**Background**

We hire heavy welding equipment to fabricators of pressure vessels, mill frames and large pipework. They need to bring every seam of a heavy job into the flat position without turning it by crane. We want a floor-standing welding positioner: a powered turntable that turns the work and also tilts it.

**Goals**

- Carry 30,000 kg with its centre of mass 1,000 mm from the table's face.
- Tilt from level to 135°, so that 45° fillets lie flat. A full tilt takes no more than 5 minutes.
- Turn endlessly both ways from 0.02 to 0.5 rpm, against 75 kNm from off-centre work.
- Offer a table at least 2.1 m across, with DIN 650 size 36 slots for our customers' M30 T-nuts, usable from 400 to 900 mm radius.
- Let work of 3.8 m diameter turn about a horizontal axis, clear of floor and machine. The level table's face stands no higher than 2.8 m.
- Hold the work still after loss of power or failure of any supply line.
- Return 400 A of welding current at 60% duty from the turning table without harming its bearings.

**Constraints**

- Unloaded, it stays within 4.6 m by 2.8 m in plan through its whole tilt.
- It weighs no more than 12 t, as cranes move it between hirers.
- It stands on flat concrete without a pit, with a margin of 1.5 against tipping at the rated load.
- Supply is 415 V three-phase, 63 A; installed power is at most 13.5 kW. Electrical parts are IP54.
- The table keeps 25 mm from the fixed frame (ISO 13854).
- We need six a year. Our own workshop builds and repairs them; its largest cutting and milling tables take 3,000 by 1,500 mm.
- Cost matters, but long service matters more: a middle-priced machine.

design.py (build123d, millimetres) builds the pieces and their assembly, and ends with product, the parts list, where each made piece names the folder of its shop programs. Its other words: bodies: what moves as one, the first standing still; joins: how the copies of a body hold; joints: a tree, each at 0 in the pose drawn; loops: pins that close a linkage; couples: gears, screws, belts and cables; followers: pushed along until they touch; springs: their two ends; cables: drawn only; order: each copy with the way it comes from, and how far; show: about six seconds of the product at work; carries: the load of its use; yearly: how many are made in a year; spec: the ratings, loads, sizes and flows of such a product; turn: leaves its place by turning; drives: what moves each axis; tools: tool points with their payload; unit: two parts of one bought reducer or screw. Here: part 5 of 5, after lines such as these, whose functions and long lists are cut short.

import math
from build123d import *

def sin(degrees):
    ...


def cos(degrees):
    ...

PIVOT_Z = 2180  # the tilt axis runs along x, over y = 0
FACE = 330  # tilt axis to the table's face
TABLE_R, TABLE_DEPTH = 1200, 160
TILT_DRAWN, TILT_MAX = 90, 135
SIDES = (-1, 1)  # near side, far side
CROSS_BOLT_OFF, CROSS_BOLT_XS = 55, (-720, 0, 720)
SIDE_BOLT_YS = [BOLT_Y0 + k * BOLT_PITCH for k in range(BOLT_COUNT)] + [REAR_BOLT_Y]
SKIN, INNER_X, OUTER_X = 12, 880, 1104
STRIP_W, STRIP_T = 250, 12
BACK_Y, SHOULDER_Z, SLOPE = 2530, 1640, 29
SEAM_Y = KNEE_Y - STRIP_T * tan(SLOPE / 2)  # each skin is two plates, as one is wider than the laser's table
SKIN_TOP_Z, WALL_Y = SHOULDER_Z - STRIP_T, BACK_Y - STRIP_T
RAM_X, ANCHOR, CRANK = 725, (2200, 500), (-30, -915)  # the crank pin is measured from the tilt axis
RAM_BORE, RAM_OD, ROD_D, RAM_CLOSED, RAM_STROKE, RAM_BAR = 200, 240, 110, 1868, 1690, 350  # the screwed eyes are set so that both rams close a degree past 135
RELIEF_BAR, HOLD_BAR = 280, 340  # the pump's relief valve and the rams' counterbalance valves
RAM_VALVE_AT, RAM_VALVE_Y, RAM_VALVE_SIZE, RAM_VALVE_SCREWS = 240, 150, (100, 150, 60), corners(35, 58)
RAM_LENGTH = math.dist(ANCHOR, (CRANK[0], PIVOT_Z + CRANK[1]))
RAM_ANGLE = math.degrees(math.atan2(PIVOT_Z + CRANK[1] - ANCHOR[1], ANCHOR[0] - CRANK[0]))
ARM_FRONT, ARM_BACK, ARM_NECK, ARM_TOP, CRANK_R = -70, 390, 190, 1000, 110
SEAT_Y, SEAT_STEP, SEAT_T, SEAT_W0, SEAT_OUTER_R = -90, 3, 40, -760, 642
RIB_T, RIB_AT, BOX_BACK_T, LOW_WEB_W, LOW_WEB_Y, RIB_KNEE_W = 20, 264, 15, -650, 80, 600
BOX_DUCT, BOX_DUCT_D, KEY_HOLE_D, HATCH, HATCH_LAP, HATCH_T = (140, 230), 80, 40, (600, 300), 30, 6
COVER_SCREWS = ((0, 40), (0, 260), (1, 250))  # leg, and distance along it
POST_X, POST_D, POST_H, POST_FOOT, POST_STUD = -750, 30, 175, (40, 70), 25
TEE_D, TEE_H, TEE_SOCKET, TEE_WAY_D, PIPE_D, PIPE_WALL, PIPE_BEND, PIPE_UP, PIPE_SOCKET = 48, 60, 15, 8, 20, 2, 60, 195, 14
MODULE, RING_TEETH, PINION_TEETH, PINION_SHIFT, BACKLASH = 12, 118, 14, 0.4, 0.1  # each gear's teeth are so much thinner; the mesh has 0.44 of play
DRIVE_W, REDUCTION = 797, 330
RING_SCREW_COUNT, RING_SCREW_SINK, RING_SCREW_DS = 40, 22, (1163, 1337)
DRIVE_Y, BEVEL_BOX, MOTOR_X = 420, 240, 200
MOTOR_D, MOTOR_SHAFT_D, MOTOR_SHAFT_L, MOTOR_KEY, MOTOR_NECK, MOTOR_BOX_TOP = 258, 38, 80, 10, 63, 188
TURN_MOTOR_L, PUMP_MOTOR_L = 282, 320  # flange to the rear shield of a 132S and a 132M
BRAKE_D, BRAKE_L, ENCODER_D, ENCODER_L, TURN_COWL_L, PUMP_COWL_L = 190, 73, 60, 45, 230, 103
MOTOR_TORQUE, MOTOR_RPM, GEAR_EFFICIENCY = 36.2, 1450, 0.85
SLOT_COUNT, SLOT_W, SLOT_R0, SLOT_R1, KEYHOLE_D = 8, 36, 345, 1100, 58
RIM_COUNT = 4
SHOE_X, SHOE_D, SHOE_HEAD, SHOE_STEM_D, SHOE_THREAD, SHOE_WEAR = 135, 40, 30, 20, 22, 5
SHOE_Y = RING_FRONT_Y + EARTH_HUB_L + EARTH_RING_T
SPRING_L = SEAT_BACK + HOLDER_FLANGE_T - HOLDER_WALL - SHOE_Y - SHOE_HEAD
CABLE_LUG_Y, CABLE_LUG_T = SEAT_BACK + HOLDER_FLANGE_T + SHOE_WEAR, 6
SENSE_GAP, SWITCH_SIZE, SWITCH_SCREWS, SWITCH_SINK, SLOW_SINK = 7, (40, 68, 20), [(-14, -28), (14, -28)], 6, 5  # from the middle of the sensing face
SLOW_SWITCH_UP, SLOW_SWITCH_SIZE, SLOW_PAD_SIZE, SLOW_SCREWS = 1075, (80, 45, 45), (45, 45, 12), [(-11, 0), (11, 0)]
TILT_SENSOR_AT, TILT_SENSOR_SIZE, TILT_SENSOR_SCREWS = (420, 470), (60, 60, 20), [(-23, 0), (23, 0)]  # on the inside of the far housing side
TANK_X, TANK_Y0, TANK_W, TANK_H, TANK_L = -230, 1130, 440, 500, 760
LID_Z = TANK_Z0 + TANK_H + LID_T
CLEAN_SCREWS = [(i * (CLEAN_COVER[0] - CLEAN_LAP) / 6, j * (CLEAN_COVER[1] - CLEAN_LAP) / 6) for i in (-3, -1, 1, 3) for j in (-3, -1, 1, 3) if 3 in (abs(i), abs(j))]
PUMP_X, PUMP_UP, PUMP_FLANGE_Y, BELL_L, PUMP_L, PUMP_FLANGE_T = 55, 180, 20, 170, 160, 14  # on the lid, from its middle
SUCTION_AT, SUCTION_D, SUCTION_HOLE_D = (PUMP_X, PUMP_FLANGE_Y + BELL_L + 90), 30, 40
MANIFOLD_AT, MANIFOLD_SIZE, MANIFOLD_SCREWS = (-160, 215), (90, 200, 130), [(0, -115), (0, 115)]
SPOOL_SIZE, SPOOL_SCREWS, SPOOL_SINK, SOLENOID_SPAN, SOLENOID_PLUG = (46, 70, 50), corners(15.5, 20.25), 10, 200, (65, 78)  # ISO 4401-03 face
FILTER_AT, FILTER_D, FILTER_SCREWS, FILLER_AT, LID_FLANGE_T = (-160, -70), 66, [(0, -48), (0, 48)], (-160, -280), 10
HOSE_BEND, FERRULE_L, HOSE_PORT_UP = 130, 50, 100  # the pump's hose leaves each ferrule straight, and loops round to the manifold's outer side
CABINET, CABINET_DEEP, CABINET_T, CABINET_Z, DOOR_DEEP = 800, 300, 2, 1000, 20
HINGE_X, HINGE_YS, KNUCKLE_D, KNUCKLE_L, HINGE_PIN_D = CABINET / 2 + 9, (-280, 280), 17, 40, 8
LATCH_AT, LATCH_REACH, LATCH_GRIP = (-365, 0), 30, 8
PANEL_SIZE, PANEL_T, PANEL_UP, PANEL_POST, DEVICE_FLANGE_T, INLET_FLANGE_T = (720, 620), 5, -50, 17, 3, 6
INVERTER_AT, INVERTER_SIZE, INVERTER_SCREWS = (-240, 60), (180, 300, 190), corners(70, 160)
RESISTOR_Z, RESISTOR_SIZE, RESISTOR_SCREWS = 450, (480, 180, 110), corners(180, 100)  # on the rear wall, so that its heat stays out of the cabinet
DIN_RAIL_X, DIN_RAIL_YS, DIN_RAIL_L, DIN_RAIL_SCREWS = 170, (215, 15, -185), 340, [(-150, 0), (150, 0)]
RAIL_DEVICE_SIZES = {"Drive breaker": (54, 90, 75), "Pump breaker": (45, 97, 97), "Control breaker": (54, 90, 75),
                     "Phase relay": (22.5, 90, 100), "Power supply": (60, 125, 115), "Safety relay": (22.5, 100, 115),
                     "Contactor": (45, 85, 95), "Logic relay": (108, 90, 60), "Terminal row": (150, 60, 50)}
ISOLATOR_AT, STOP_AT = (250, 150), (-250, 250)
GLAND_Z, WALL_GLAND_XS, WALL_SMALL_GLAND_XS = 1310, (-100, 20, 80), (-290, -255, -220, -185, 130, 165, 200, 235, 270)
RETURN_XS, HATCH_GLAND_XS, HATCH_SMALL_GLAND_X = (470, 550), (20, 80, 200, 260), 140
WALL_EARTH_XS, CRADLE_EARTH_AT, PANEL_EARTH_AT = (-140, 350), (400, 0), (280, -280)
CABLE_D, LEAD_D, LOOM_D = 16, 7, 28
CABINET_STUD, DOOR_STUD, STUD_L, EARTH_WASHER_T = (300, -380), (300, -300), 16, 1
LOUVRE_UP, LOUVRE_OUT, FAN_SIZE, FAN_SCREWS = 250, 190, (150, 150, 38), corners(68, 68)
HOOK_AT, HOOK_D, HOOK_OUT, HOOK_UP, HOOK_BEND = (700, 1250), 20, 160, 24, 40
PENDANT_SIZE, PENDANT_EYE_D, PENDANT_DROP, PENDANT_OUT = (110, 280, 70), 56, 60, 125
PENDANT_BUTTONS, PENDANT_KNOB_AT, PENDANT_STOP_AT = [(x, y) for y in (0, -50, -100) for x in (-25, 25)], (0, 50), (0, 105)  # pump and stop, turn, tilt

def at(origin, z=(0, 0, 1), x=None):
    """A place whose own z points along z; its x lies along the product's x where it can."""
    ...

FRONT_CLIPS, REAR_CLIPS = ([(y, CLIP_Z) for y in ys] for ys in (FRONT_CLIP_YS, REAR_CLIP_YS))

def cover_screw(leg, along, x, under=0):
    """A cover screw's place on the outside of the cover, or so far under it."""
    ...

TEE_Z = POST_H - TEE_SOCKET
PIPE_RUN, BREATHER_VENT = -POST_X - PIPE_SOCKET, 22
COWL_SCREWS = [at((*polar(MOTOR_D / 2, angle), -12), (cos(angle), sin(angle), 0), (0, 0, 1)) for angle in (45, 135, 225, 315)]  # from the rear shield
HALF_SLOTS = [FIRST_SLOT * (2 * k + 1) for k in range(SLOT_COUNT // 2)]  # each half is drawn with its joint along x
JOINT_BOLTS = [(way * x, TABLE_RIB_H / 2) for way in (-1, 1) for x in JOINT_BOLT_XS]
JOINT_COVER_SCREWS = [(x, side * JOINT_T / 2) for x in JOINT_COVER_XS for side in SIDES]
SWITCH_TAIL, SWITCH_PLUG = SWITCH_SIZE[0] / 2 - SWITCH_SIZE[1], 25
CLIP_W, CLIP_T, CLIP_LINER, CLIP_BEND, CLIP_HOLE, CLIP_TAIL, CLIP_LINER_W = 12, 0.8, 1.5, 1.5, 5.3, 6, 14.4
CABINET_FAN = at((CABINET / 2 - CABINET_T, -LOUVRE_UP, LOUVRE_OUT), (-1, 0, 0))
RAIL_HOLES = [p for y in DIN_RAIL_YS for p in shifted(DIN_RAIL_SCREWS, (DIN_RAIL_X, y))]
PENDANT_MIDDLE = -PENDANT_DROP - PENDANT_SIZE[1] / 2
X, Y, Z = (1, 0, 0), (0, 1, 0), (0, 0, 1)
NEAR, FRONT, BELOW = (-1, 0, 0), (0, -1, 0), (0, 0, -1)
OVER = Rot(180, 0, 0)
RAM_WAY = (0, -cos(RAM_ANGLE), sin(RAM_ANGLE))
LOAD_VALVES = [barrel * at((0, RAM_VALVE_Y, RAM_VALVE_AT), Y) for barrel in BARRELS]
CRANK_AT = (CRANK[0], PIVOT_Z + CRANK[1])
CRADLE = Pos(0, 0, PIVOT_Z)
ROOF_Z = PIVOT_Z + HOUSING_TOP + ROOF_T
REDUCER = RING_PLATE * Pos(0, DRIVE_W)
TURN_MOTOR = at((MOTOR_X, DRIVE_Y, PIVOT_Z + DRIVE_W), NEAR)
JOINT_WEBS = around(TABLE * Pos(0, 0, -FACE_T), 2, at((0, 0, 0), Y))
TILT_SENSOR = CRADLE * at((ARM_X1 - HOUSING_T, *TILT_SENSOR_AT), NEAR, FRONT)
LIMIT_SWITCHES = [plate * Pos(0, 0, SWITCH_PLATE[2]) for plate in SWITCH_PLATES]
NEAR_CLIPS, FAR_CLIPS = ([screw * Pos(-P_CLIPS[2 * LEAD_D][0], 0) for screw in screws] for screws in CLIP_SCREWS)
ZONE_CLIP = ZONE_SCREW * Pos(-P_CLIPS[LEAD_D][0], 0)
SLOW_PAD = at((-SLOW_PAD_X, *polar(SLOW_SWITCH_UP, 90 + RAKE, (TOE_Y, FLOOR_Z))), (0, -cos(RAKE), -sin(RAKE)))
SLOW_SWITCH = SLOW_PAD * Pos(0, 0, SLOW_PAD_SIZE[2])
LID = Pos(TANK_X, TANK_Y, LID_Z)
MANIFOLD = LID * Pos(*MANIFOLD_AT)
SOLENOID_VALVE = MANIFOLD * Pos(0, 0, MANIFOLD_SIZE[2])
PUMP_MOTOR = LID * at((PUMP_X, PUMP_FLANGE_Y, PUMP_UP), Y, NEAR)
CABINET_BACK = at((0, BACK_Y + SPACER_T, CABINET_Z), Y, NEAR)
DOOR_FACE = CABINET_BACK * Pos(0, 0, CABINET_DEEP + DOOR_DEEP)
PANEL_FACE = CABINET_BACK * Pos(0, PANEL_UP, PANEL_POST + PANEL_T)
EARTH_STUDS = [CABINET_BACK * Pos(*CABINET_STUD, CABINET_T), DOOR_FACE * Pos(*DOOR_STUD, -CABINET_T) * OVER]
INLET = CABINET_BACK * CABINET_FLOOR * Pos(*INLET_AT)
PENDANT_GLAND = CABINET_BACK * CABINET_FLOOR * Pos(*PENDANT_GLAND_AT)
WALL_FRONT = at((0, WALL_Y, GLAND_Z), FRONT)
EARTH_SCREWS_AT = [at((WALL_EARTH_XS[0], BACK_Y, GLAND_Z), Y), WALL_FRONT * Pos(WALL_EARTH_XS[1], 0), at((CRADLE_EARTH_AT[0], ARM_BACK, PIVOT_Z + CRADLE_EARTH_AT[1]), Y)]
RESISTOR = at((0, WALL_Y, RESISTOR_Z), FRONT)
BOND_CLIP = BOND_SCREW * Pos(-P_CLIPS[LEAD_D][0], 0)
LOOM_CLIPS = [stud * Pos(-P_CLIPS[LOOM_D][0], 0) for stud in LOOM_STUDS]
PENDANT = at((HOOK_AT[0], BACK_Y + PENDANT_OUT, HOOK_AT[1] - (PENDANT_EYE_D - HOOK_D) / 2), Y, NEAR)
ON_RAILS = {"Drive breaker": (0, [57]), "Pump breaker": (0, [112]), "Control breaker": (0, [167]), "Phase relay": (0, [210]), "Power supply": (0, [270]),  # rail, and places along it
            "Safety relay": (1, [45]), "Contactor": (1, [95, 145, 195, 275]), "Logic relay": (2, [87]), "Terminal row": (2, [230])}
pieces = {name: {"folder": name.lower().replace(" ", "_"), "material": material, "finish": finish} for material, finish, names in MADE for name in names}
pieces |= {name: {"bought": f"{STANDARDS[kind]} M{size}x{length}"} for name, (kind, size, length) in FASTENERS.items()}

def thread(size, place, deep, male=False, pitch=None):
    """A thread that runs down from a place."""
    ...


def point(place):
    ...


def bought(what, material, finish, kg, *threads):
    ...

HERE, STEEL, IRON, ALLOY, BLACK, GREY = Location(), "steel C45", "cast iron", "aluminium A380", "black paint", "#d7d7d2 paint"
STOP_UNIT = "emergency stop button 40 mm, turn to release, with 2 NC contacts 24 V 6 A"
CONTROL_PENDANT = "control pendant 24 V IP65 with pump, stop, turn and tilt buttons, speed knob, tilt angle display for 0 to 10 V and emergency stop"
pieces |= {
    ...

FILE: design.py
    "Stop contacts": bought(STOP_UNIT, "PA6 V0", "black plastic", 0.04, thread(22, HERE, 16, pitch=1.5)),
    "Inlet": bought("panel inlet IEC 60309, 415 V 63 A, 3P+N+E", "PA6", "red plastic", 0.6),
    "Gland": bought("cable gland M25x1.5", "PA6", "black plastic", 0.025, thread(25, HERE, 10, True, 1.5)),
    "Small gland": bought("cable gland M16x1.5", "PA6", "black plastic", 0.01, thread(16, HERE, 10, True, 1.5)),
    "Return socket": bought("insulated welding panel socket 50/70, 400 A, M25x1.5", "brass C360", "black rubber", 0.2, thread(25, HERE, 16, True, 1.5)),
    "Pendant": bought(CONTROL_PENDANT, "PP", "yellow plastic", 1.1),
    "Pendant button": bought(CONTROL_PENDANT, "PA6", "black plastic", 0.03),
    "Pendant knob": bought(CONTROL_PENDANT, "PA6", "black plastic", 0.03),
    "Pendant display": bought(CONTROL_PENDANT, "PA6", "black plastic", 0.02),
    "Pendant stop": bought(CONTROL_PENDANT, "PA6", "red plastic", 0.05)}


def named(piece, *numbers):
    return [f"{piece}-{k}" for k in numbers]


def first(count, piece, skip=0):
    return named(piece, *range(skip + 1, skip + count + 1))


def each(*names):
    return [f"{name}-1" for name in names]


def both(*names):
    return [copy for name in names for copy in first(2, name)]


def welded(copy, *others):
    return [[copy, other, "weld"] for other in others]


def put(copies, way=None, travel=100):
    return [{"put": copies, **({"from": list(way), "travel": travel} if way else {})}]


def in_turn(copies, way, travel=100):
    return [step for copy in copies for step in put([copy], way, travel)]


def along(copies, *moves):
    return [{"put": copies, "path": [list(move) for move in moves]}]


def group(name, steps, way, travel):
    return [{"group": name, "steps": steps}, *put([f"@{name}"], way, travel)]


def facing(place):
    return [round(v, 6) for v in Plane(place).z_dir]


PAD_UP = (0, -cos(45), cos(45))
# Welds are MAG: fillets of 6 mm throat on plate to 25 mm and 10 mm on heavier plate, butt seams bevelled and welded through. Beads and bevels aren't drawn
# Each anchor cheek is welded in last, on a mandrel and spacer through its boss and the frame's sleeve.
# The cradle's box and inner arms are welded, stress-relieved and milled first; each outer arm is then welded on, held by its trunnion and a mandrel through both crank bores.
# Each trunnion is welded round its socket, round its end through the hatch, and from behind to both arms in the lane between them.
# The table's halves are welded with their joint webs bolted together, stress-relieved, parted, and milled on back and face.
joins, side_steps, cheek_steps, block_steps, ram_steps, arm_steps, pin_steps, half_steps, shoe_steps = ([] for _ in range(9))
for k, (side, hand) in enumerate(zip(SIDES, ("Near", "Far")), 1):
    out, inward = (side, 0, 0), (-side, 0, 0)
    own = lambda *names: [f"{name}-{k}" for name in names]
    webs = first(2, "Front web", 2 * k - 2) + first(2, "Rear web", 2 * k - 2)
    skins = each(f"{hand} inner skin", f"{hand} outer skin")
    rear_skins = own("Rear inner skin") + each(f"{hand} rear skin")
    arms = own("Inner arm", "Arm")
    ribs, floors, rims = first(SLOT_COUNT, "Table rib", (k - 1) * SLOT_COUNT), first(len(HALF_SLOTS), "Slot floor", (k - 1) * len(HALF_SLOTS)), first(2, "Rim", 2 * k - 2)
    joins += welded(*own("Beam sole", "Nose plate", "Beam end"), *webs, *both("Cross sole")) + welded(*own("Beam top", "Nose slope", "Beam end"), *webs, *both("Cross top"))
    joins += welded(*own("Nose slope", "Nose plate"), *webs[:2]) + welded(webs[0], webs[2]) + welded(webs[1], webs[3])
    joins += welded(*own("Cross web", "Cross sole", "Cross top"), *named(("Front web", "Rear web")[k - 1], 2, 3))
    joins += welded(*own("Side foot", "Diaphragm", "Back strip"), *skins, *rear_skins, *each("Front foot", "Floor plate", "Anchor beam"))
    for skin, rear in zip(skins, rear_skins):
        joins += welded(skin, *own("Diaphragm", "Lug rib", "Front plate", "Relief floor", "Slope strip", "Pivot pad"))
        joins += welded(rear, *own("Diaphragm", "Shoulder strip", "Back strip", "Anchor sleeve"))
    joins += welded(*own("Slope strip", "Pivot pad", "Shoulder strip", "Rear lug")) + welded(*own("Shoulder strip", "Back strip", "Rear lug")) + welded(*own("Front lug"), skins[1])
    joins += welded(*own("Relief wall", "Relief floor")) + welded(skins[1], rear_skins[1])
    joins += welded(skins[0], f"{hand} tray-1", *own("Tray stay"), "Deck-1") + welded(f"{hand} tray-1", *own("Tray stay")) + welded(rear_skins[0], "Anchor beam-1", "Wall rail-1")
    joins += welded("Rear wall-1", *own("Back strip", "Anchor cheek")) + welded(*own("Anchor cheek", "Anchor boss"), "Floor plate-1", "Anchor beam-1")
    joins += welded(*own("Block web", "Block base", "Block boss")) + [[*own("Bearing outer ring", "Block boss"), "press"], [*own("Circlip", "Block boss"), "snap"]]
    joins += [[dowel, *own("Pivot pad"), "press"] for dowel in first(4, "Dowel", 4 * k - 4)]
    joins += welded(arms[0], *each("Ring plate", "Box back", "Low web"), *both("Box web")) + welded(f"{hand} housing side-1", arms[1])
    for arm in arms:
        joins += welded(arm, *own("Trunnion", "Upper lane strip", "Lower lane strip"), "Cradle cap-1")
    joins += welded("Ring plate-1", *own("Box web", "Lower rib", "Upper rib", "Gear guard", "Guard back")) + welded(*own("Guard back", "Gear guard")) + welded(*own("Box web"), "Box back-1")
    joins += welded(*own("Lower rib"), "Box web-1", "Low web-1") + welded(*own("Upper rib"), "Box web-2", "Cradle cap-1")
    joins += welded(*own("Face half", "Table hub", "Joint web"), *ribs, *rims) + welded(*own("Joint web", "Table hub", "Ring seat", "Back disc"), *rims) + welded(*rims)
    joins += welded(*own("Table hub", "Back disc"), *ribs) + welded(*own("Back disc"), "Earth hub-1") + [[f"Dowel-{8 + k}", *own("Joint web"), "press"]]
    for j, rib in enumerate(ribs):
        joins += welded(rib, floors[j // 2], rims[j // 4], *own("Ring seat", "Back sector", "Back disc"))
    joins += welded(*own("Tank half"), *each("Tank front", "Tank back", "Tank lid"), *own("Tank leg", "Tank lug"))
    joins += welded(*own("Tank lug"), "Tank back-1") + welded(*own("Tank post"), "Anchor beam-1")

    side_steps += group(f"{hand} side frame", [
        *put(skins[:1]), *put(rear_skins[:1], Y), *in_turn(own("Diaphragm", "Lug rib", "Front plate", "Relief floor", "Relief wall", "Anchor sleeve"), out, 300),
        *in_turn([skins[1], rear_skins[1], *own("Front lug")], out, 200), *put(own("Side foot"), BELOW), *put(own("Back strip"), Y),
        *in_turn(own("Shoulder strip", "Slope strip", "Rear lug"), Z, 300), *put(own("Pivot pad"), PAD_UP), *in_turn([f"{hand} tray-1", *own("Tray stay")], inward, 400),
        *(put(["Slow pad-1"], facing(SLOW_PAD)) if side < 0 else [])], out, 500)
    cheek_steps += [{"group": f"{hand} cheek", "steps": [*put(own("Anchor cheek")), *put(own("Anchor boss"), out, 200)]}, *along([f"@{hand} cheek"], (0, 0, 200), (0, -150, 0), (0, 0, 2000))]
    block_steps += group(f"{hand} pivot block", [
        *put(own("Block base")), *put(own("Block web"), PAD_UP), *put(own("Block boss"), out, 200), *put(own("Bearing outer ring", "Bearing inner ring"), out, 200), *put(own("Circlip"), out)], PAD_UP, 300)
    ram_steps += [*along(own("Ram barrel", "Ram rod"), (0, 0, 650), (-side * 80, -200, 0), (0, 0, 2200)),
                  *put(own("Load valve"), facing(LOAD_VALVES[0])), *put(first(4, "Valve screw", 4 * k - 4), facing(LOAD_VALVES[0]), 150),
                  *put(own("Anchor pin"), out, 350), *put(named("Anchor pin", k + 2), inward, 240),
                  *put(first(3, "Anchor screw", 3 * k - 3), out, 200), *put(first(3, "Anchor screw", 3 * k + 3), inward)]
    arm_steps += in_turn([*own("Upper lane strip", "Lower lane strip"), arms[1], *own("Trunnion")], out, 400) + put([f"{hand} housing side-1"], out)
    pin_steps += [*put(own("Pivot pin"), out, 400), *put(own("Lock screw"), Z), *put(own("Grease nipple"), out), *put(own("Crank pin"), out, 600),
                  *put(own("Keeper"), inward), *put(first(4, "Keeper screw", 4 * k - 4), inward)]
    across = facing(JOINT_WEBS[k - 1])
    half_steps += group(f"table half {k}", [
        *put(own("Face half")), *in_turn([*own("Joint web", "Table hub"), *rims], Y, 200), *put(ribs, Y, 200), *put(floors, Y, 200),
        *in_turn(own("Ring seat", "Back disc", "Back sector"), Y, 200), *put([f"Dowel-{8 + k}"], facing(JOINT_WEBS[k - 1] * OVER))], across if side > 0 else None, 200)
    shoe_steps += group(f"{hand} earth shoe", [
        *put(own("Shoe holder")), *put(own("Shoe spring"), FRONT), *put(own("Earth shoe"), FRONT, 150), *in_turn(own("Cable lug", "Lug screw"), Y)], Y, 600)

joins += welded("Rear wall-1", *each("Floor plate", "Wall rail", "Hook")) + welded("Anchor beam-1", "Floor plate-1", "Deck-1") + welded("Deck-1", "Front foot-1") + welded("Slow pad-1", "Front plate-1")
joins += welded("Ring plate-1", *each("Low web", "Cradle cap", "Pinion hood")) + welded("Zone cam-1", "Arm-2") + welded(*each("Breather tee", "Breather post", "Breather pipe"))

joins += welded(*both("Tank half")) + welded(*each("Tank lid", "Tank front", "Tank back"))
RAIL_DEVICES = [(copy, f"Din rail-{rail + 1}") for name, (rail, xs) in ON_RAILS.items() for copy in first(len(xs), name)]
joins += [[device, rail, "snap"] for device, rail in RAIL_DEVICES]
joins += [["Cabinet foam-1", "Rear wall-1", "glue"], ["Duct grommet-1", "Box web-2", "press"], ["Suction grommet-1", "Tank lid-1", "press"],
          ["Key hole plug-1", "Ring plate-1", "press"], ["Screw cap-1", "Pad screw-8", "press"], ["Pendant-1", "Hook-1", "rests"]]

ROW, CROSS_ROW, CLIPS = len(SIDE_BOLT_YS), len(CROSS_BOLT_XS), len(NEAR_CLIPS)
BOLT_ROWS = [(ROW, 0, (-200, 0, 0)), (ROW, ROW, (200, 0, 0)), (CROSS_ROW, 2 * ROW, (0, -2100, 0)), (CROSS_ROW, 2 * ROW + CROSS_ROW, (0, 200, 0))]
IN_FRONT_OF_WALL = [(0, -200, 0), (0, 0, 2200)]
order = [
    *put(both("Beam sole")), *put(both("Cross sole"), Z), *put(first(4, "Front web"), Z, 300), *put(first(4, "Rear web"), Z, 300), *put(both("Beam end"), Y), *put(both("Nose plate"), FRONT),
    *put(both("Cross web"), Z, 300), *put(both("Nose slope"), Z, 300), *put(both("Beam top"), Z), *put(both("Cross top"), Z),
    *group("upper frame", [
        *put(["Floor plate-1"]), *in_turn(each("Anchor beam", "Rear wall"), Z, 200), *put(["Wall rail-1"], FRONT), *put(["Hook-1"], Y),
        *put(both("Tank post"), Z), *side_steps, *put(["Front foot-1"], BELOW), *along(["Deck-1"], (0, 0, 5), (0, -1200, 0)), *cheek_steps], Z, 300),
    *[step for count, skip, way in BOLT_ROWS for piece, lift in (("Frame bolt", -110), ("Frame washer", 80), ("Frame nut", 80)) for step in along(first(count, piece, skip), (0, 0, lift), way)],
    *put(first(8, "Dowel"), PAD_UP), *block_steps, *put(first(16, "Pad screw"), PAD_UP), *put(["Screw cap-1"], PAD_UP),
    *along(["Braking resistor-1"], *IN_FRONT_OF_WALL), *put(first(4, "Resistor screw"), FRONT, 150),
    *group("power pack", [
        *put(["Tank half-1"]), *put(["Tank half-2"], X), *put(["Tank front-1"], FRONT), *put(["Tank back-1"], Y), *put(["Tank lid-1"], Z), *put(both("Tank leg", "Tank lug"), BELOW),
        *put(both("Leg nut"), BELOW), *put(both("Levelling screw"), BELOW), *put(["Drain plug-2"], Y), *put(["Suction grommet-1"], Z),
        *in_turn(each("Tank gasket", "Tank cover"), FRONT), *put(first(len(CLEAN_SCREWS), "Bonded seal"), FRONT), *put(first(len(CLEAN_SCREWS), "Tank cover screw") + each("Drain plug", "Thermometer"), FRONT, 150),
        *put(each("Filler", "Return filter", "Manifold"), Z, 400), *put(first(4, "Lid screw"), Z, 250), *put(["Solenoid valve-1"], Z), *put(first(4, "Valve body screw"), Z),
        *group("pump set", [*put(each("Pump motor", "Pump rotor", "Pump cowl")), *put(["Pump coupling-1"], Y, 200), *put(["Set screw-1"], BELOW, 200), *put(["Bell housing-1"], Y, 200), *put(each("Pump", "Pump shaft"), Y, 200),
                            *along(named("Flange screw", 5, 8), (0, -38, 0), (-200, 0, 0)), *along(named("Flange screw", 6, 7), (0, -38, 0), (200, 0, 0)), *put(first(2, "Flange screw", 8), Y, 200)], Z, 400), *put(first(4, "Bell screw"), Z, 400)], Z, 2200),
    *put(both("Lug washer"), Z, 900), *put(both("Hold-down screw"), Z, 900), *ram_steps,
    *[step for k, way in enumerate((X, NEAR, NEAR)) for these in (
        first(1, "Switch plate", k), first(2, "Plain washer", 6 + 2 * k), first(2, "Switch plate screw", 2 * k), first(1, "Limit switch", k), first(2, "Switch screw", 2 * k)) for step in put(these, way, 400)],
    *group("cradle", [
        *put(["Ring plate-1"]), *put(both("Box web") + ["Low web-1"], Y, 500), *put(both("Lower rib", "Upper rib"), Y, 500), *put(["Box back-1"], Y),
        *put(["Inner arm-1"], NEAR), *put(["Inner arm-2"], X), *arm_steps, *put(["Zone cam-1"], X), *put(["Cradle cap-1"], Z),
        *in_turn(both("Guard back", "Gear guard") + ["Pinion hood-1"], FRONT, 150)], Z, 2200),
    *put(["Pivot washer-1"], Z, 400), *put(["Pivot washer-2"], NEAR), *pin_steps, *put(first(2, "Grease nipple", 2), Y, 600), *put(["Key hole plug-1"], Y, 600), *along(["Duct grommet-1"], (0, 0, 40), (0, 600, 0)),
    *group("gearmotor", [*put(each("Reducer", "Reducer output", "Reducer input", "Pinion")),
                         *put(each("Turn motor", "Turn rotor", "Turn brake", "Turn encoder"), X, 150), *put(["Turn fan-1"], X, 200),
                         *[step for k, place in enumerate(COWL_SCREWS, 1) for step in put([f"Fan screw-{k}"], facing(TURN_MOTOR * place), 150)],
                         *along(named("Flange screw", 1, 4), (38, 0, 0), (0, 400, 0)), *along(named("Flange screw", 2, 3), (38, 0, 0), (0, -600, 0))], Y, 900),
    *put(first(6, "Reducer screw", 1), Y, 800), *along(["Reducer screw-1"], (0, 300, 0), (0, 0, 800)), *along(["Reducer screw-8"], (0, 300, 0), (0, 0, -130), (0, 600, 0)),
    *group("table", [
        *half_steps, *[step for piece, off in (("Joint bolt", 92), ("Joint nut", -35)) for step in along(first(len(JOINT_BOLTS), piece), [round(off * v, 3) for v in facing(JOINT_WEBS[0])], (0, 200, 0))],
        *put(both("Joint cover"), Y), *put(first(2 * len(JOINT_COVER_SCREWS), "Joint cover screw"), Y), *in_turn(each("Earth hub", "Earth ring"), Y, 200), *put(first(6, "Earth ring screw"), Y),
        *put(each("Geared race", "Inner race"), Y, 200), *put(first(RING_SCREW_COUNT, "Geared race screw"), Y, 200)], FRONT, 1200),
    *put(first(RING_SCREW_COUNT, "Screw sleeve"), Y, 600), *put(first(RING_SCREW_COUNT, "Inner race screw"), Y, 600), *in_turn(each("Jack nut", "Jack screw"), Z), *shoe_steps, *put(first(6, "Plain washer"), Y, 600), *put(first(6, "Holder screw"), Y, 600),
    *put(["Hatch-1"], Y), *put(first(6, "Cover screw", 6) + first(len(HATCH_GLAND_XS), "Gland") + ["Small gland-1"], Y),
    *put(["Roof-1"], Z), *put(first(6, "Roof screw"), Z),
    *group("breather", [*put(["Breather post-1"]), *put(["Breather tee-1"], Z), *put(["Breather pipe-1"], X), *put(["Breather-1"], Z)], Z, 300), *put(["Post nut-1"], BELOW, 60),
    *along(["Tilt sensor-1"], (-40, 0, 0), (0, 400, 0)), *along(named("Switch screw", 7, 8), (-40, 0, 0), (0, 400, 0)),
    *put(["Cover-1"], Y, 300), *put(first(4, "Cover screw"), Y), *put(first(2, "Cover screw", 4), facing(cover_screw(*COVER_SCREWS[2], 0))),
    *put(["Crank cam-1"], NEAR, 400), *put(first(2, "Cam screw"), NEAR, 400), *put(["Level cam-1"], X), *put(first(2, "Cam screw", 2), X),
    *[step for k, way in enumerate((X, NEAR)) for these in (first(CLIPS, "Twin clip", k * CLIPS) + first(CLIPS, "Twin clip liner", k * CLIPS), first(CLIPS, "Clip screw", k * CLIPS)) for step in put(these, way, 400)],
    *put(each("Lead clip", "Lead clip liner"), NEAR, 400), *put(named("Clip screw", 2 * CLIPS + 1), NEAR, 400),
    *put(["Slow switch-1"], NEAR, 500), *put(both("Slow switch screw"), facing(SLOW_PAD)),
    *put(each("Load chart", "Data plate"), NEAR), *put(first(8, "Chart screw"), NEAR),
    *along(first(len(WALL_GLAND_XS), "Gland", len(HATCH_GLAND_XS)) + first(len(WALL_SMALL_GLAND_XS), "Small gland", 1), *IN_FRONT_OF_WALL), *put(both("Return socket"), Y),
    *in_turn(["Earth washer-3", "Earth screw-1"], Y), *along(["Earth washer-4"], *IN_FRONT_OF_WALL), *along(["Earth screw-2"], *IN_FRONT_OF_WALL), *in_turn(["Earth washer-5", "Earth screw-3"], Y),
    *along(["Lead clip-2", "Lead clip liner-2"], *IN_FRONT_OF_WALL), *along(named("Clip screw", 2 * CLIPS + 2), *IN_FRONT_OF_WALL),
    *put(["Cabinet foam-1", *first(4, "Cabinet spacer")], Y), *put(["Cabinet-1"], Y),
    *put(first(4, "Cabinet screw"), Y, 400), *in_turn(each("Earth washer", "Earth nut"), Y, 400),
    *put(["Inlet-1", f"Gland-{len(HATCH_GLAND_XS) + len(WALL_GLAND_XS) + 1}"], BELOW), *put(first(4, "Panel screw", 4), BELOW, 150),
    *group("panel", [*put(["Panel-1"]), *put(first(len(DIN_RAIL_YS), "Din rail"), Y), *put(first(len(RAIL_HOLES), "Device screw"), Y), *put([device for device, _ in RAIL_DEVICES], Y, 200),
                     *put(["Inverter-1"], Y), *put(first(5, "Device screw", len(RAIL_HOLES)), Y, 250)], Y, 400), *put(first(4, "Panel screw"), Y, 400),
    *along(["Cabinet fan-1"], (60, 0, 0), (0, 300, 0)), *put(first(4, "Fan screw", 4), NEAR, 900),
    *along(each("Loom clip", "Loom clip liner"), (60, 0, 0), (0, 300, 0)), *along(["Clip nut-1"], (60, 0, 0), (0, 300, 0)),
    {"group": "door", "steps": [*put(each("Cabinet door", "Door latch")), *put(each("Isolator", "Stop button"), Y), *put(each("Isolator body", "Stop contacts"), FRONT),
                                *put(["Loom clip-2", "Loom clip liner-2"], FRONT), *in_turn(["Clip nut-2", "Earth washer-2", "Earth nut-2"], FRONT)]}, *along(["@door"], (0, 0, KNUCKLE_L + 5), (0, 200, 0)),
    *along(each("Pendant", "Pendant knob", "Pendant stop", "Pendant display") + first(len(PENDANT_BUTTONS), "Pendant button"), (0, 0, 29), (0, 300, 0))]

bodies = {
    "frame": ["Beam sole-1"],
    "cradle": [*each("Ring plate", "Box back", "Low web", "Cradle cap", "Near housing side", "Far housing side", "Pinion hood", "Roof", "Cover", "Hatch", "Breather post", "Post nut", "Breather tee",
                     "Breather pipe", "Breather", "Reducer", "Turn motor", "Turn brake", "Turn encoder", "Turn fan", "Inner race", "Crank cam", "Level cam", "Zone cam", "Jack screw", "Jack nut", "Key hole plug"),
               *both("Inner arm", "Arm", "Bearing inner ring", "Pivot washer", "Trunnion", "Box web", "Lower rib", "Upper rib", "Upper lane strip", "Lower lane strip", "Gear guard", "Guard back", "Pivot pin", "Lock screw", "Crank pin", "Keeper", "Shoe holder", "Shoe spring"),
               *first(RING_SCREW_COUNT, "Screw sleeve"), *first(8, "Keeper screw"), *first(6, "Roof screw"), *first(12, "Cover screw"), *first(8, "Reducer screw"), *first(4, "Flange screw"), *first(4, "Fan screw"), *first(RING_SCREW_COUNT, "Inner race screw"),
               *first(6, "Plain washer"), *first(6, "Holder screw"), *first(4, "Cam screw"), *first(len(HATCH_GLAND_XS), "Gland"), "Small gland-1",
               *first(4, "Grease nipple"), "Duct grommet-1", "Earth washer-5", "Earth screw-3", "Tilt sensor-1", *named("Switch screw", 7, 8)],
    "table": [*each("Earth hub", "Earth ring", "Geared race"), *both("Face half", "Joint web", "Table hub", "Ring seat", "Back disc", "Back sector", "Joint cover"), *first(RIM_COUNT, "Rim"), *first(2, "Dowel", 8),
              *first(len(JOINT_BOLTS), "Joint bolt"), *first(len(JOINT_BOLTS), "Joint nut"), *first(2 * len(JOINT_COVER_SCREWS), "Joint cover screw"),
              *first(2 * SLOT_COUNT, "Table rib"), *first(SLOT_COUNT, "Slot floor"), *first(6, "Earth ring screw"), *first(RING_SCREW_COUNT, "Geared race screw")],
    "pinion": each("Pinion", "Reducer output"),
    "rotor": each("Turn rotor", "Reducer input"),
    "pump drive": each("Pump rotor", "Pump coupling", "Set screw", "Pump shaft"),
    "door": [*each("Cabinet door", "Isolator", "Isolator body", "Stop button", "Stop contacts"), "Earth washer-2", "Earth nut-2", "Loom clip-2", "Loom clip liner-2", "Clip nut-2"],
    "latch": ["Door latch-1"]}
joints = [
    {"name": "tilt", "type": "hinge", "on": "frame", "moves": "cradle", "at": [0, 0, PIVOT_Z], "axis": X, "range": [-TILT_DRAWN, TILT_MAX - TILT_DRAWN]},
    {"name": "turn", "type": "hinge", "on": "cradle", "moves": "table", "at": [0, SEAT_Y, PIVOT_Z], "axis": FRONT},
    {"name": "pinion", "type": "hinge", "on": "cradle", "moves": "pinion", "at": point(REDUCER), "axis": FRONT},
    {"name": "rotor", "type": "hinge", "on": "cradle", "moves": "rotor", "at": point(TURN_MOTOR), "axis": X},
    {"name": "pump", "type": "hinge", "on": "frame", "moves": "pump drive", "at": point(PUMP_MOTOR), "axis": Y},
    {"name": "door", "type": "hinge", "on": "frame", "moves": "door", "at": point(CABINET_BACK * Pos(HINGE_X, 0, CABINET_DEEP)), "axis": Z, "range": [0, 180],
     "after": {"latch": 90}, "lifts_off": True, "holds_by": ["Door latch-1", "Cabinet-1"]},
    {"name": "latch", "type": "hinge", "on": "door", "moves": "latch", "at": point(DOOR_FACE * Pos(*LATCH_AT)), "axis": Y, "range": [0, 90], "holds_by": ["Door latch-1", "Cabinet door-1"]}]
loops, followers, springs = [], [], []
for k, (side, hand) in enumerate(zip(SIDES, ("near", "far")), 1):
    bodies |= {f"{hand} barrel": [f"Ram barrel-{k}", f"Load valve-{k}", *first(4, "Valve screw", 4 * k - 4)], f"{hand} rod": [f"Ram rod-{k}"],
               f"{hand} shoe": [f"Earth shoe-{k}", f"Cable lug-{k}", f"Lug screw-{k}"]}
    joints += [{"name": f"{hand} swing", "type": "hinge", "on": "frame", "moves": f"{hand} barrel", "at": [side * RAM_X, *ANCHOR], "axis": X, "range": [-15, 2]},
               {"name": f"{hand} stroke", "type": "slide", "on": f"{hand} barrel", "moves": f"{hand} rod", "at": [side * RAM_X, *ANCHOR], "axis": RAM_WAY,
                "range": [RAM_CLOSED - RAM_LENGTH, RAM_CLOSED + RAM_STROKE - RAM_LENGTH]},
               {"name": f"{hand} shoe", "type": "slide", "on": "cradle", "moves": f"{hand} shoe", "at": [side * SHOE_X, SHOE_Y, PIVOT_Z], "axis": Y, "range": [-SHOE_WEAR, SHOE_WEAR]}]
    loops += [{"between": [f"{hand} rod", "cradle"], "at": [side * RAM_X, *CRANK_AT], "axis": X}]
    followers += [{"joint": f"{hand} shoe", "between": [f"Earth shoe-{k}", "Earth ring-1"], "toward": -1}]
    springs += [{"copy": f"Shoe spring-{k}", "from": [f"{hand} shoe", [side * SHOE_X, SHOE_Y + SHOE_HEAD, PIVOT_Z]], "to": ["cradle", [side * SHOE_X, SHOE_Y + SHOE_HEAD + SPRING_L, PIVOT_Z]]}]


def cable(d, *runs, finish="black rubber"):
    return {"d": d, "finish": finish, "through": [stop for run in runs for stop in run]}


def run(place, *stops, body="frame"):
    """Stops (x, y, z, direction) of a cable, measured from a place."""
    return [[body, point(place * Pos(*stop[:3])), facing(place * at((0, 0, 0), stop[3]))] for stop in stops]


def through_wall(x, *stops):
    """From a device on the panel up to the wall's gland at x, and out into the frame."""
    return run(PANEL_FACE, *stops, (-x, GLAND_Z - CABINET_Z - PANEL_UP, 20, BELOW)) + run(WALL_FRONT, (x, 0, -STRIP_T, Z), (x, 0, 40, Z))


def slack_loop(x_from, x_to):
    """From the rear wall to the back of the cradle, long enough for the level table."""
    return (run(HERE, (x_from, WALL_Y - 130, GLAND_Z - 90, BELOW), (x_from, 1650, 1060, FRONT))
            + run(CRADLE, (x_to, ARM_BACK + 130, -90, Z), (x_to, ARM_BACK + 45, 0, FRONT), body="cradle"))


def tilt_loop(x_from, x_to, x_duct=None):
    """The slack loop to a gland in the cradle's hatch, and on through the box's duct."""
    inside = [(x_to, ARM_BACK - 40, 0, FRONT)] + ([(x_duct, BOX_DUCT[1], RIB_AT - 30, Z), (x_duct, BOX_DUCT[1], RIB_AT + 30, Z), (RIB_AT, DRIVE_Y, 640 - x_duct, X)] if x_duct else [])
    return slack_loop(x_from, x_to) + run(CRADLE, *inside, body="cradle")


def in_clips(clips, side, off):
    """Forward along the inner skins, through their clips and round the step between them."""
    stops = [["frame", point(clip * Pos(-off, 0, LEAD_D + CLIP_LINER + CLIP_T)), FRONT] for clip in clips]
    step = ["frame", [stops[-1][1][0] - side * LEAD_D, round(SEAM_Y + SKIN), stops[-1][1][2]], FRONT]
    return [*stops[:len(REAR_CLIPS)], step, *stops[len(REAR_CLIPS):]]


def switch_plug(k):
    return run(LIMIT_SWITCHES[k], (0, SWITCH_TAIL - SWITCH_PLUG, SWITCH_SIZE[2] / 2, Y))


def by_hinge(across, out, way):
    """A wire of the loom, on its way to the door (way 1) or from it (way -1). The loom runs up the hinge's side between its two clips, with slack, and twists as the door swings."""
    middles = [point(CABINET_BACK.inverse() * clip * Pos(0, 0, LOOM_D / 2 + CLIP_LINER + CLIP_T)) for clip in LOOM_CLIPS]
    low, slack, high = ((x + across, y, z + out, (0, way, 0)) for x, y, z in (middles[0], (310, 145, 240), middles[1]))
    return (run(CABINET_BACK, low, slack) + run(CABINET_BACK, high, body="door"))[::way]


def wire(d, *stops):
    return cable(d, run(PANEL_FACE, *stops), finish=BLUE)


def terminal(name, k, end, way, off=0):
    """The top (end 1) or bottom (end -1) terminals of a device on a rail; a wire leaves it (way 1) or arrives (way -1)."""
    rail, xs = ON_RAILS[name]
    return xs[k] + off, DIN_RAIL_YS[rail] + end * RAIL_DEVICE_SIZES[name][1] / 2, 22, (0, end * way, 0)


def inverter_terminal(off, end, way):
    return INVERTER_AT[0] + off, INVERTER_AT[1] + end * INVERTER_SIZE[1] / 2, 120, (0, end * way, 0)


def lifted(stop, way, level):
    """In front of a terminal, where its wire rises to pass over the devices (way 1) or comes down to it (way -1)."""
    return stop[0], stop[1] + way * stop[3][1] * 30, level - 30, (0, 0, way)


def over(d, start, end, level):
    """A wire from one terminal to another, over the devices between them."""
    middle = [(a + b) / 2 for a, b in zip(lifted(start, 1, level)[:2], lifted(end, -1, level)[:2])]
    return wire(d, start, lifted(start, 1, level), (*middle, level, (end[0] - start[0], end[1] - start[1], 0)), lifted(end, -1, level), end)


def from_terminal(x, start, level):
    """From a terminal over the devices to the wall's gland at x."""
    return through_wall(x, start, lifted(start, 1, level), (start[0], start[1] + 30, level + 20, Y), (-x, 280, level, Y))


# Rails, all from the 415 V 63 A inlet through the door isolator:
#   415 V, 20 A, drive breaker: line contactor, inverter (17 A), its braking resistor, and the turn motor (11.4 A) by a screened 4 x 4 mm2 cable.
#   415 V, 16 A, pump breaker: pump contactor and the pump motor (14.5 A) by a 4 x 4 mm2 cable.
#   415 V, 4 A, control breaker: phase relay, 24 V supply, and through the stop and the brake contactor in series the turn motor's brake and fan by a 7 x 1.5 mm2 cable.
#   24 V, 10 A, from the supply to the terminal row's fuses: 2 A for the four switches, 2 A for logic relay and pendant, 2 A for the line contactor's coil and the cabinet's fan, 4 A for the safety relay.
#   24 V, 4 A, through the safety relay: the stop contactor's coil, the inverter's brake relay, the logic relay's pump output and the valve's two plug amplifiers (1.3 A each).
#   The encoder goes to the inverter's encoder input, which feeds it with 24 V, by a screened 4 x 2 x 0.25 mm2 cable.
#   The tilt sensor shares this supply, and its signal takes the cable's fourth pair. The inverter repeats it to the logic relay's terminals, and from there it goes on to the pendant's display.
# Both stop buttons open the safety relay's two channels: it takes off the inverter's torque, drops the stop, brake and pump contactors (the brake closes) and centres the valve.
# It resets only when the mirror contacts of these three show that each has opened.
# The inverter's brake relay holds the brake contactor only while the motor has torque, so a trip, a lost encoder or an open drive breaker closes the brake.
# The braking resistor's cut-out lies in the line contactor's coil circuit, and takes the inverter off the mains.
# The logic relay uses 16 of its 20 inputs: six pendant buttons, knob, phase relay, safety relay, inverter ready, line contactor, tilt sensor, and the four switches; each limit blocks only its own direction.
# It also stops the tilt at the job's stored angle. The level table reads 2.5 V, so 0 V means a lost signal, and then the table can only return towards level.
# The tilt runs only while its button is held. The logic relay ramps the valve, and gives over a fifth of the flow only while the slow switch (115 to 124 degrees) and the zone switch (118 to 140) are both clear.
# Protective earth runs from the inlet to the cabinet's stud, and on to door, panel, frame and cradle; each motor has an earth core.
# The 400 A welding return runs from the two sockets by 70 mm2 cables to the shoes, past every bearing.
PUMP_CONTACTOR, STOP_CONTACTOR, BRAKE_CONTACTOR, LINE_CONTACTOR = range(4)
COIL, MIRROR = 16, -16  # a contactor's coil and mirror terminals lie so far beside its poles
ON_PANEL = PANEL_FACE.inverse()
INLET_IN, PENDANT_IN = point(ON_PANEL * INLET * Pos(0, 0, -40)), point(ON_PANEL * PENDANT_GLAND * Pos(0, 0, -10))
BLUE, GREEN, PALE = "#3b4a8c plastic", "green plastic", "#8a8f94 plastic"
FAN_BOX = (MOTOR_D / 2 + 39, -TURN_MOTOR_L - TURN_COWL_L / 2)
PUMP_PORT = BELL_L + 90
LOOM_SPOTS = [(-4.5, -8.8), (-9, 0), (-4.5, 8.8), (3, 11)]  # beside the supply's cores
COIL_YS = [BACK_Y + (CABLE_D + 1) * (k + 0.6) for k in range(5)]
cables = [
    cable(14, run(PANEL_FACE, (*INLET_IN, Y)), by_hinge(7, 0, 1), run(DOOR_FACE, (305, 365, -35, NEAR), (ISOLATOR_AT[0], ISOLATOR_AT[1] + 40, -50, FRONT), body="door"), finish=BLUE),
    *[cable(8, run(DOOR_FACE, (ISOLATOR_AT[0] + 20 * (k - 1), ISOLATOR_AT[1] - 40, -50, FRONT), (205, 70 - 10 * k, -50, NEAR), (170 - 10 * k, 200, -70, Y),
                   (290, 345 + 10 * k, -60, X), body="door"), by_hinge(*LOOM_SPOTS[k], -1),
            run(PANEL_FACE, (340, -20 - 10 * k, 190, NEAR), (300 - 10 * k, 60, 185, Y), (ON_RAILS[breaker][1][0], 300, 140, BELOW), terminal(breaker, 0, 1, -1)), finish=BLUE)
      for k, breaker in enumerate(("Drive breaker", "Pump breaker", "Control breaker"))],
    wire(8, terminal("Drive breaker", 0, -1, 1), (166, 113, 75, X), terminal("Contactor", LINE_CONTACTOR, 1, -1)),
    over(8, terminal("Contactor", LINE_CONTACTOR, -1, 1), inverter_terminal(60, -1, -1), 180),
    wire(8, terminal("Pump breaker", 0, -1, 1), terminal("Contactor", PUMP_CONTACTOR, 1, -1)),
    wire(5, terminal("Control breaker", 0, -1, 1, -15), terminal("Contactor", STOP_CONTACTOR, 1, -1)),
    wire(5, terminal("Contactor", STOP_CONTACTOR, -1, 1), (170, -55, 22, X), terminal("Contactor", BRAKE_CONTACTOR, -1, -1)),
    wire(5, terminal("Control breaker", 0, -1, 1), (188, 140, 22, X), terminal("Phase relay", 0, -1, -1)),
    wire(5, terminal("Control breaker", 0, -1, 1, 18), (222, 122, 35, X), terminal("Power supply", 0, -1, -1, -15)),
    over(5, terminal("Power supply", 0, 1, 1), terminal("Terminal row", 0, 1, -1, 68), 150),
    over(4, terminal("Phase relay", 0, -1, 1, 7), terminal("Logic relay", 0, 1, -1, 45), 135),
    wire(8, terminal("Terminal row", 0, -1, 1, -60), (148, -260, 22, NEAR), terminal("Logic relay", 0, -1, -1, 40)),  # supply, pendant, switches and valve signal
    wire(6, terminal("Terminal row", 0, 1, 1, -68), (105, -95, 50, NEAR), terminal("Safety relay", 0, -1, -1, 7)),  # supply, the pendant's stop channels, and the valve's safe 24 V
    wire(4, terminal("Safety relay", 0, -1, 1), terminal("Logic relay", 0, 1, -1, -42)),  # safe 24 V for the pump output, and the signal contact
    wire(4, terminal("Logic relay", 0, 1, 1, 24), terminal("Contactor", PUMP_CONTACTOR, -1, -1, COIL)),
    wire(4, terminal("Safety relay", 0, 1, 1, 7), (105, 100, 45, X), terminal("Contactor", STOP_CONTACTOR, 1, -1, COIL)),
    over(6, terminal("Safety relay", 0, -1, 1, -7), inverter_terminal(10, -1, -1), 160),  # both torque-off channels, and safe 24 V for the brake relay
    over(4, inverter_terminal(-15, -1, 1), terminal("Contactor", BRAKE_CONTACTOR, -1, -1, COIL), 195),  # from the brake relay
    over(5, terminal("Logic relay", 0, 1, 1, -25), inverter_terminal(35, -1, -1), 150),  # run, speed, ready and the tilt sensor's signal
    wire(4, terminal("Safety relay", 0, 1, 1), (62, 88, 22, X), terminal("Contactor", PUMP_CONTACTOR, 1, -1, MIRROR)),  # the feedback loop runs through three mirror contacts and back
    *[wire(4, terminal("Contactor", k, -1, 1, MIRROR), (ON_RAILS["Contactor"][1][k] + 9, -60, 40, X), terminal("Contactor", k + 1, -1, -1, MIRROR)) for k in (PUMP_CONTACTOR, STOP_CONTACTOR)],
    wire(5, terminal("Terminal row", 0, 1, 1, 55), terminal("Contactor", LINE_CONTACTOR, -1, -1, COIL)),  # 24 V for its coil, and its mirror contact
    *[cable(LEAD_D, lead, run(WALL_FRONT, (x + 40, -90, 60, FRONT)), run(RESISTOR, (RESISTOR_SIZE[0] / 2 + 50, 100, out, FRONT), (RESISTOR_SIZE[0] / 2, 40, out, NEAR)), finish=finish)
      for x, out, finish, lead in ((WALL_SMALL_GLAND_XS[6], 50, "black rubber", through_wall(WALL_SMALL_GLAND_XS[6], inverter_terminal(20, 1, 1))),
                                   (WALL_SMALL_GLAND_XS[5], 80, PALE, from_terminal(WALL_SMALL_GLAND_XS[5], terminal("Contactor", LINE_CONTACTOR, 1, 1, COIL), 200)))],  # the resistor, and its cut-out
    wire(4, terminal("Terminal row", 0, -1, 1, 42), point(ON_PANEL * CABINET_BACK * CABINET_FAN * Pos(0, 0, FAN_SIZE[2])) + [X]),
    cable(6, run(INLET, (25, 0, -40, BELOW)), run(EARTH_STUDS[0], (0, 0, STUD_L, BELOW)), finish=GREEN),
    cable(6, run(EARTH_STUDS[0], (0, 0, STUD_L, Z), (40, 20, 200, Z)), run(EARTH_STUDS[1], (0, 0, STUD_L, BELOW), body="door"), finish=GREEN),
    cable(6, run(EARTH_STUDS[0], (0, 0, STUD_L, Z)), run(PANEL_FACE, (*PANEL_EARTH_AT, 3, BELOW)), finish=GREEN),
    cable(6, run(EARTH_STUDS[0], (0, 0, STUD_L, Z), (78, 70, 50, Y), (78, 640, 50, Y)), run(EARTH_SCREWS_AT[0], (0, 0, 50, BELOW), (0, 0, 6, BELOW)), finish=GREEN),
    cable(LEAD_D, run(EARTH_SCREWS_AT[1], (0, -6, 5, FRONT)), run(BOND_CLIP, (0, 0, LEAD_D / 2 + CLIP_LINER + CLIP_T, FRONT), (0, -130, 130, (0, -0.5, 1))),
          slack_loop(WALL_EARTH_XS[1], CRADLE_EARTH_AT[0])[1:], run(EARTH_SCREWS_AT[2], (0, 0, 6, BELOW), body="cradle"), finish=GREEN),
    cable(5, run(DOOR_FACE, (*STOP_AT, -CABINET_T - 48, BELOW), (-100, 340, -20, X), (310, 340, -12, X), body="door"), by_hinge(*LOOM_SPOTS[3], -1),
          run(PANEL_FACE, (340, -5, 225, NEAR), (150, 100, 170, NEAR), (38, 100, 100, BELOW), terminal("Safety relay", 0, 1, -1, -7)), finish=BLUE),
    cable(CABLE_D, through_wall(WALL_GLAND_XS[1], inverter_terminal(40, 1, 1)), tilt_loop(WALL_GLAND_XS[1], HATCH_GLAND_XS[0], BOX_DUCT[0] - 20),
          run(TURN_MOTOR, (0, MOTOR_BOX_TOP, -TURN_MOTOR_L / 2, FRONT), body="cradle"), finish="orange plastic"),
    cable(CABLE_D, from_terminal(WALL_GLAND_XS[2], terminal("Contactor", BRAKE_CONTACTOR, 1, 1), 150), tilt_loop(WALL_GLAND_XS[2], HATCH_GLAND_XS[1], BOX_DUCT[0]),
          run(TURN_MOTOR, (-15, *FAN_BOX, FRONT), body="cradle")),
    cable(LEAD_D, through_wall(WALL_SMALL_GLAND_XS[4], inverter_terminal(0, 1, 1)), tilt_loop(WALL_SMALL_GLAND_XS[4], HATCH_SMALL_GLAND_X, BOX_DUCT[0] + 20),
          run(TURN_MOTOR, (15, *FAN_BOX, FRONT), body="cradle"), finish=PALE),
    cable(5, run(TILT_SENSOR, (0, TILT_SENSOR_SIZE[1] / 2 + SWITCH_PLUG, TILT_SENSOR_SIZE[2] / 2, Y), body="cradle"),
          run(TURN_MOTOR, (0, MOTOR_D / 2 + 20, FAN_BOX[1] - 35, Z), body="cradle"), finish=PALE),  # into the side of the motor's plug box
    *[cable(CABLE_D, run(WALL_FRONT, (socket, 0, 45 - STRIP_T, Z)), tilt_loop(socket, x), run(CRADLE, (side * SHOE_X, 150 - side * 20, -150, FRONT), (side * SHOE_X, CABLE_LUG_Y + 9, -52, Z), body="cradle"))
      for side, socket, x in zip(SIDES, RETURN_XS, HATCH_GLAND_XS[2:])],
    cable(CABLE_D, from_terminal(WALL_GLAND_XS[0], terminal("Contactor", PUMP_CONTACTOR, -1, 1), 160), run(PUMP_MOTOR, (0, MOTOR_BOX_TOP - 25, 60 - PUMP_MOTOR_L / 2, BELOW))),
    *[cable(LEAD_D, from_terminal(x, terminal("Terminal row", 0, 1, 1, off), 135), run(SOLENOID_VALVE, (0, way * SOLENOID_PLUG[0], SOLENOID_PLUG[1], BELOW)))
      for x, off, way in zip(WALL_SMALL_GLAND_XS, (42, 30), (1, -1))],
    cable(LEAD_D, from_terminal(WALL_SMALL_GLAND_XS[2], terminal("Terminal row", 0, 1, 1, 17), 140), in_clips(NEAR_CLIPS, -1, LEAD_D / 2), switch_plug(0), finish=PALE),
    cable(LEAD_D, from_terminal(WALL_SMALL_GLAND_XS[3], terminal("Terminal row", 0, 1, 1, 5), 150), in_clips(NEAR_CLIPS, -1, -LEAD_D / 2),
          run(HERE, (8 - INNER_X, 690, 1270, FRONT), (8 - INNER_X, 480, 1320, FRONT)),
          run(SLOW_SWITCH, (44, 78, -8, (-0.4, 0, 1)), (0, SLOW_SWITCH_SIZE[1] / 2 + 28, SLOW_SWITCH_SIZE[2] / 2, FRONT)), finish=PALE),
    cable(LEAD_D, from_terminal(WALL_SMALL_GLAND_XS[7], terminal("Terminal row", 0, 1, 1, -25), 220), in_clips(FAR_CLIPS, 1, LEAD_D / 2), switch_plug(1), finish=PALE),
    cable(LEAD_D, from_terminal(WALL_SMALL_GLAND_XS[8], terminal("Terminal row", 0, 1, 1, -40), 230), in_clips(FAR_CLIPS, 1, -LEAD_D / 2),
          [["frame", point(ZONE_CLIP * Pos(0, 0, LEAD_D / 2 + CLIP_LINER + CLIP_T)), Z]], switch_plug(2), finish=PALE),
    cable(CABLE_D, run(PANEL_FACE, terminal("Terminal row", 0, -1, 1, 20), (100, -290, 70, NEAR), (-250, -250, 150, NEAR), (*PENDANT_IN, FRONT)), run(PENDANT_GLAND, (0, 0, 40, Z)),  # the 10 m lead, coiled on the hook
          run(HERE, (HOOK_AT[0] - 220, BACK_Y + 100, 440, X), *[stop for y in COIL_YS for stop in (
              (HOOK_AT[0] - 110, y, 850, Z), (HOOK_AT[0], y, HOOK_AT[1] + (HOOK_D + CABLE_D) / 2, X), (HOOK_AT[0] + 110, y + 4, 850, BELOW), (HOOK_AT[0], y + 9, 470, NEAR))]),
          run(PENDANT, (0, PENDANT_MIDDLE - PENDANT_SIZE[1] / 2 - 50, 0, Y)))]
PUMP_OUTLET = PUMP_MOTOR * Pos(0, 0, BELL_L + PUMP_L)
MANIFOLD_INLET = Pos(MANIFOLD.position.X - MANIFOLD_SIZE[0] / 2, PUMP_OUTLET.position.Y + FERRULE_L - HOSE_BEND, LID_Z + HOSE_PORT_UP)

# Hoses are rated 350 bar. Oil: tank, pump, manifold, valve, each ram's counterbalance block, and back through valve and filter. With the valve centred the pump's flow bypasses to the tank.
hoses = [
    cable(SUCTION_D, run(LID, (*SUCTION_AT, 60 - TANK_H, Z), (*SUCTION_AT, 0, Z)), run(PUMP_MOTOR, (0, -70, PUMP_PORT, Y))),
    cable(20, run(PUMP_OUTLET, (0, 0, 0, Z), (0, 0, FERRULE_L, Z), (HOSE_BEND, 0, FERRULE_L + HOSE_BEND, X)),
          run(MANIFOLD_INLET, (-FERRULE_L, 2 * HOSE_BEND, PUMP_UP - HOSE_PORT_UP, NEAR), (-FERRULE_L - HOSE_BEND, HOSE_BEND, (PUMP_UP - HOSE_PORT_UP) / 2, (0, -2 * HOSE_BEND, HOSE_PORT_UP - PUMP_UP)),
              (-FERRULE_L, 0, 0, X), (0, 0, 0, X))),
    cable(24, run(MANIFOLD, (0, -MANIFOLD_SIZE[1] / 2, 50, FRONT)), run(LID * Pos(*FILTER_AT), (0, FILTER_D / 2 + 4, 50, FRONT))),
    *[cable(20, run(MANIFOLD, (side * 25, MANIFOLD_SIZE[1] / 2, 70 + port * 25, Y), (side * 25, MANIFOLD_SIZE[1] / 2 + 90, 70 + port * 25, Y)),
            run(valve, (-side * 130, port * 35, 45, (side, 0, -0.4)), (-side * RAM_VALVE_SIZE[0] / 2, port * 35, 30, (side, 0, 0)), body=f"{hand} barrel"))
      for side, hand, valve in zip(SIDES, ("near", "far"), LOAD_VALVES) for port in (-1, 1)]]

RAM_LEVER = (PIVOT_Z - ANCHOR[1]) * cos(RAM_ANGLE) - ANCHOR[0] * sin(RAM_ANGLE)  # with the table upright
RAM_AREA, FULL_FLOW_BAR, PUMP_FLOW = 2 * math.pi * RAM_BORE ** 2 / 4, 90, 38  # both rams; litres a minute from both stages
TILT_PER_BAR = RAM_AREA / 10 * RAM_LEVER / 1000
TURN_RATIO = REDUCTION * RING_TEETH / PINION_TEETH
TURN_TORQUE = MOTOR_TORQUE * TURN_RATIO * GEAR_EFFICIENCY
TURN_PEAK = 1.25  # the inverter's torque limit keeps the reducer's output within its rated 13 kNm
# At 135 degrees the rated load, 255 mm off centre, takes 238 bar to hold and 262 to lift; the counterbalance valves reseat at 289.
PAYLOAD, LOAD_OUT = 30000, 1000  # the rated load's centre lies so far from the face

product = {
    "name": "30 t two-axis welding positioner",
    "yearly": 6,
    "pieces": pieces,
    "bodies": bodies,
    "joins": joins,
    "joints": joints,
    "loops": loops,
    "couples": [{"follows": "pinion", "drive": "turn", "ratio": -RING_TEETH / PINION_TEETH, "between": ["Pinion-1", "Geared race-1"]},
                {"follows": "rotor", "drive": "pinion", "ratio": REDUCTION, "between": ["Reducer input-1", "Reducer output-1"], "unit": True}],
    "followers": followers,
    "springs": springs,
    "cables": cables + hoses,
    # The tilt has two rams in parallel, of which one is named; its figures hold with the table upright, and its brake is the counterbalance valves
    "drives": [{"joint": "tilt", "by": ["Ram barrel-1", "Ram rod-1"], "rated": round(FULL_FLOW_BAR * TILT_PER_BAR, -3), "peak": round(RELIEF_BAR * TILT_PER_BAR, -3),
                "speed": round(math.degrees(PUMP_FLOW * 1e6 / 60 / RAM_AREA / RAM_LEVER), 2), "brake": True},
               {"joint": "turn", "by": ["Turn motor-1", "Turn rotor-1"], "rated": round(TURN_TORQUE, -3),
                "peak": round(TURN_PEAK * TURN_TORQUE, -3), "speed": round(6 * MOTOR_RPM / TURN_RATIO, 2), "brake": True}],
    "tools": [{"on": "Face half-1", "at": [0, -FACE, PIVOT_Z], "payload_kg": PAYLOAD}],
    "carries": [{"on": both("Face half"), "newtons": round(9.81 * PAYLOAD)}],
    "order": order,
    "show": [{"move": {"tilt": -TILT_DRAWN}, "seconds": 1.5}, {"move": {"turn": 90}, "seconds": 1}, {"move": {"tilt": -45, "turn": 180}, "seconds": 1},
             {"move": {"tilt": TILT_MAX - TILT_DRAWN, "turn": 270}, "seconds": 1.5}, {"move": {"tilt": 0, "turn": 360}, "seconds": 1}],
    "spec": {"grams": 10_700_000, "size": [None, None, PIVOT_Z + TABLE_R], "volts": 415, "watts": 13500, "ip": 54,
             "loads": [{"on": "Face half-1", "newtons": round(9.81 * PAYLOAD), "way": BELOW, "at": [0, -FACE - LOAD_OUT, PIVOT_Z]}, {"joint": "turn", "newton_metres": 75_000}],
             "flows": [{"of": "air", "bar": 0.05, "in": [0, DRIVE_Y, ROOF_Z - 20], "out": [POST_X + 8, DRIVE_Y, ROOF_Z + TEE_Z + TEE_H + BREATHER_VENT], "bore": 5}]}}
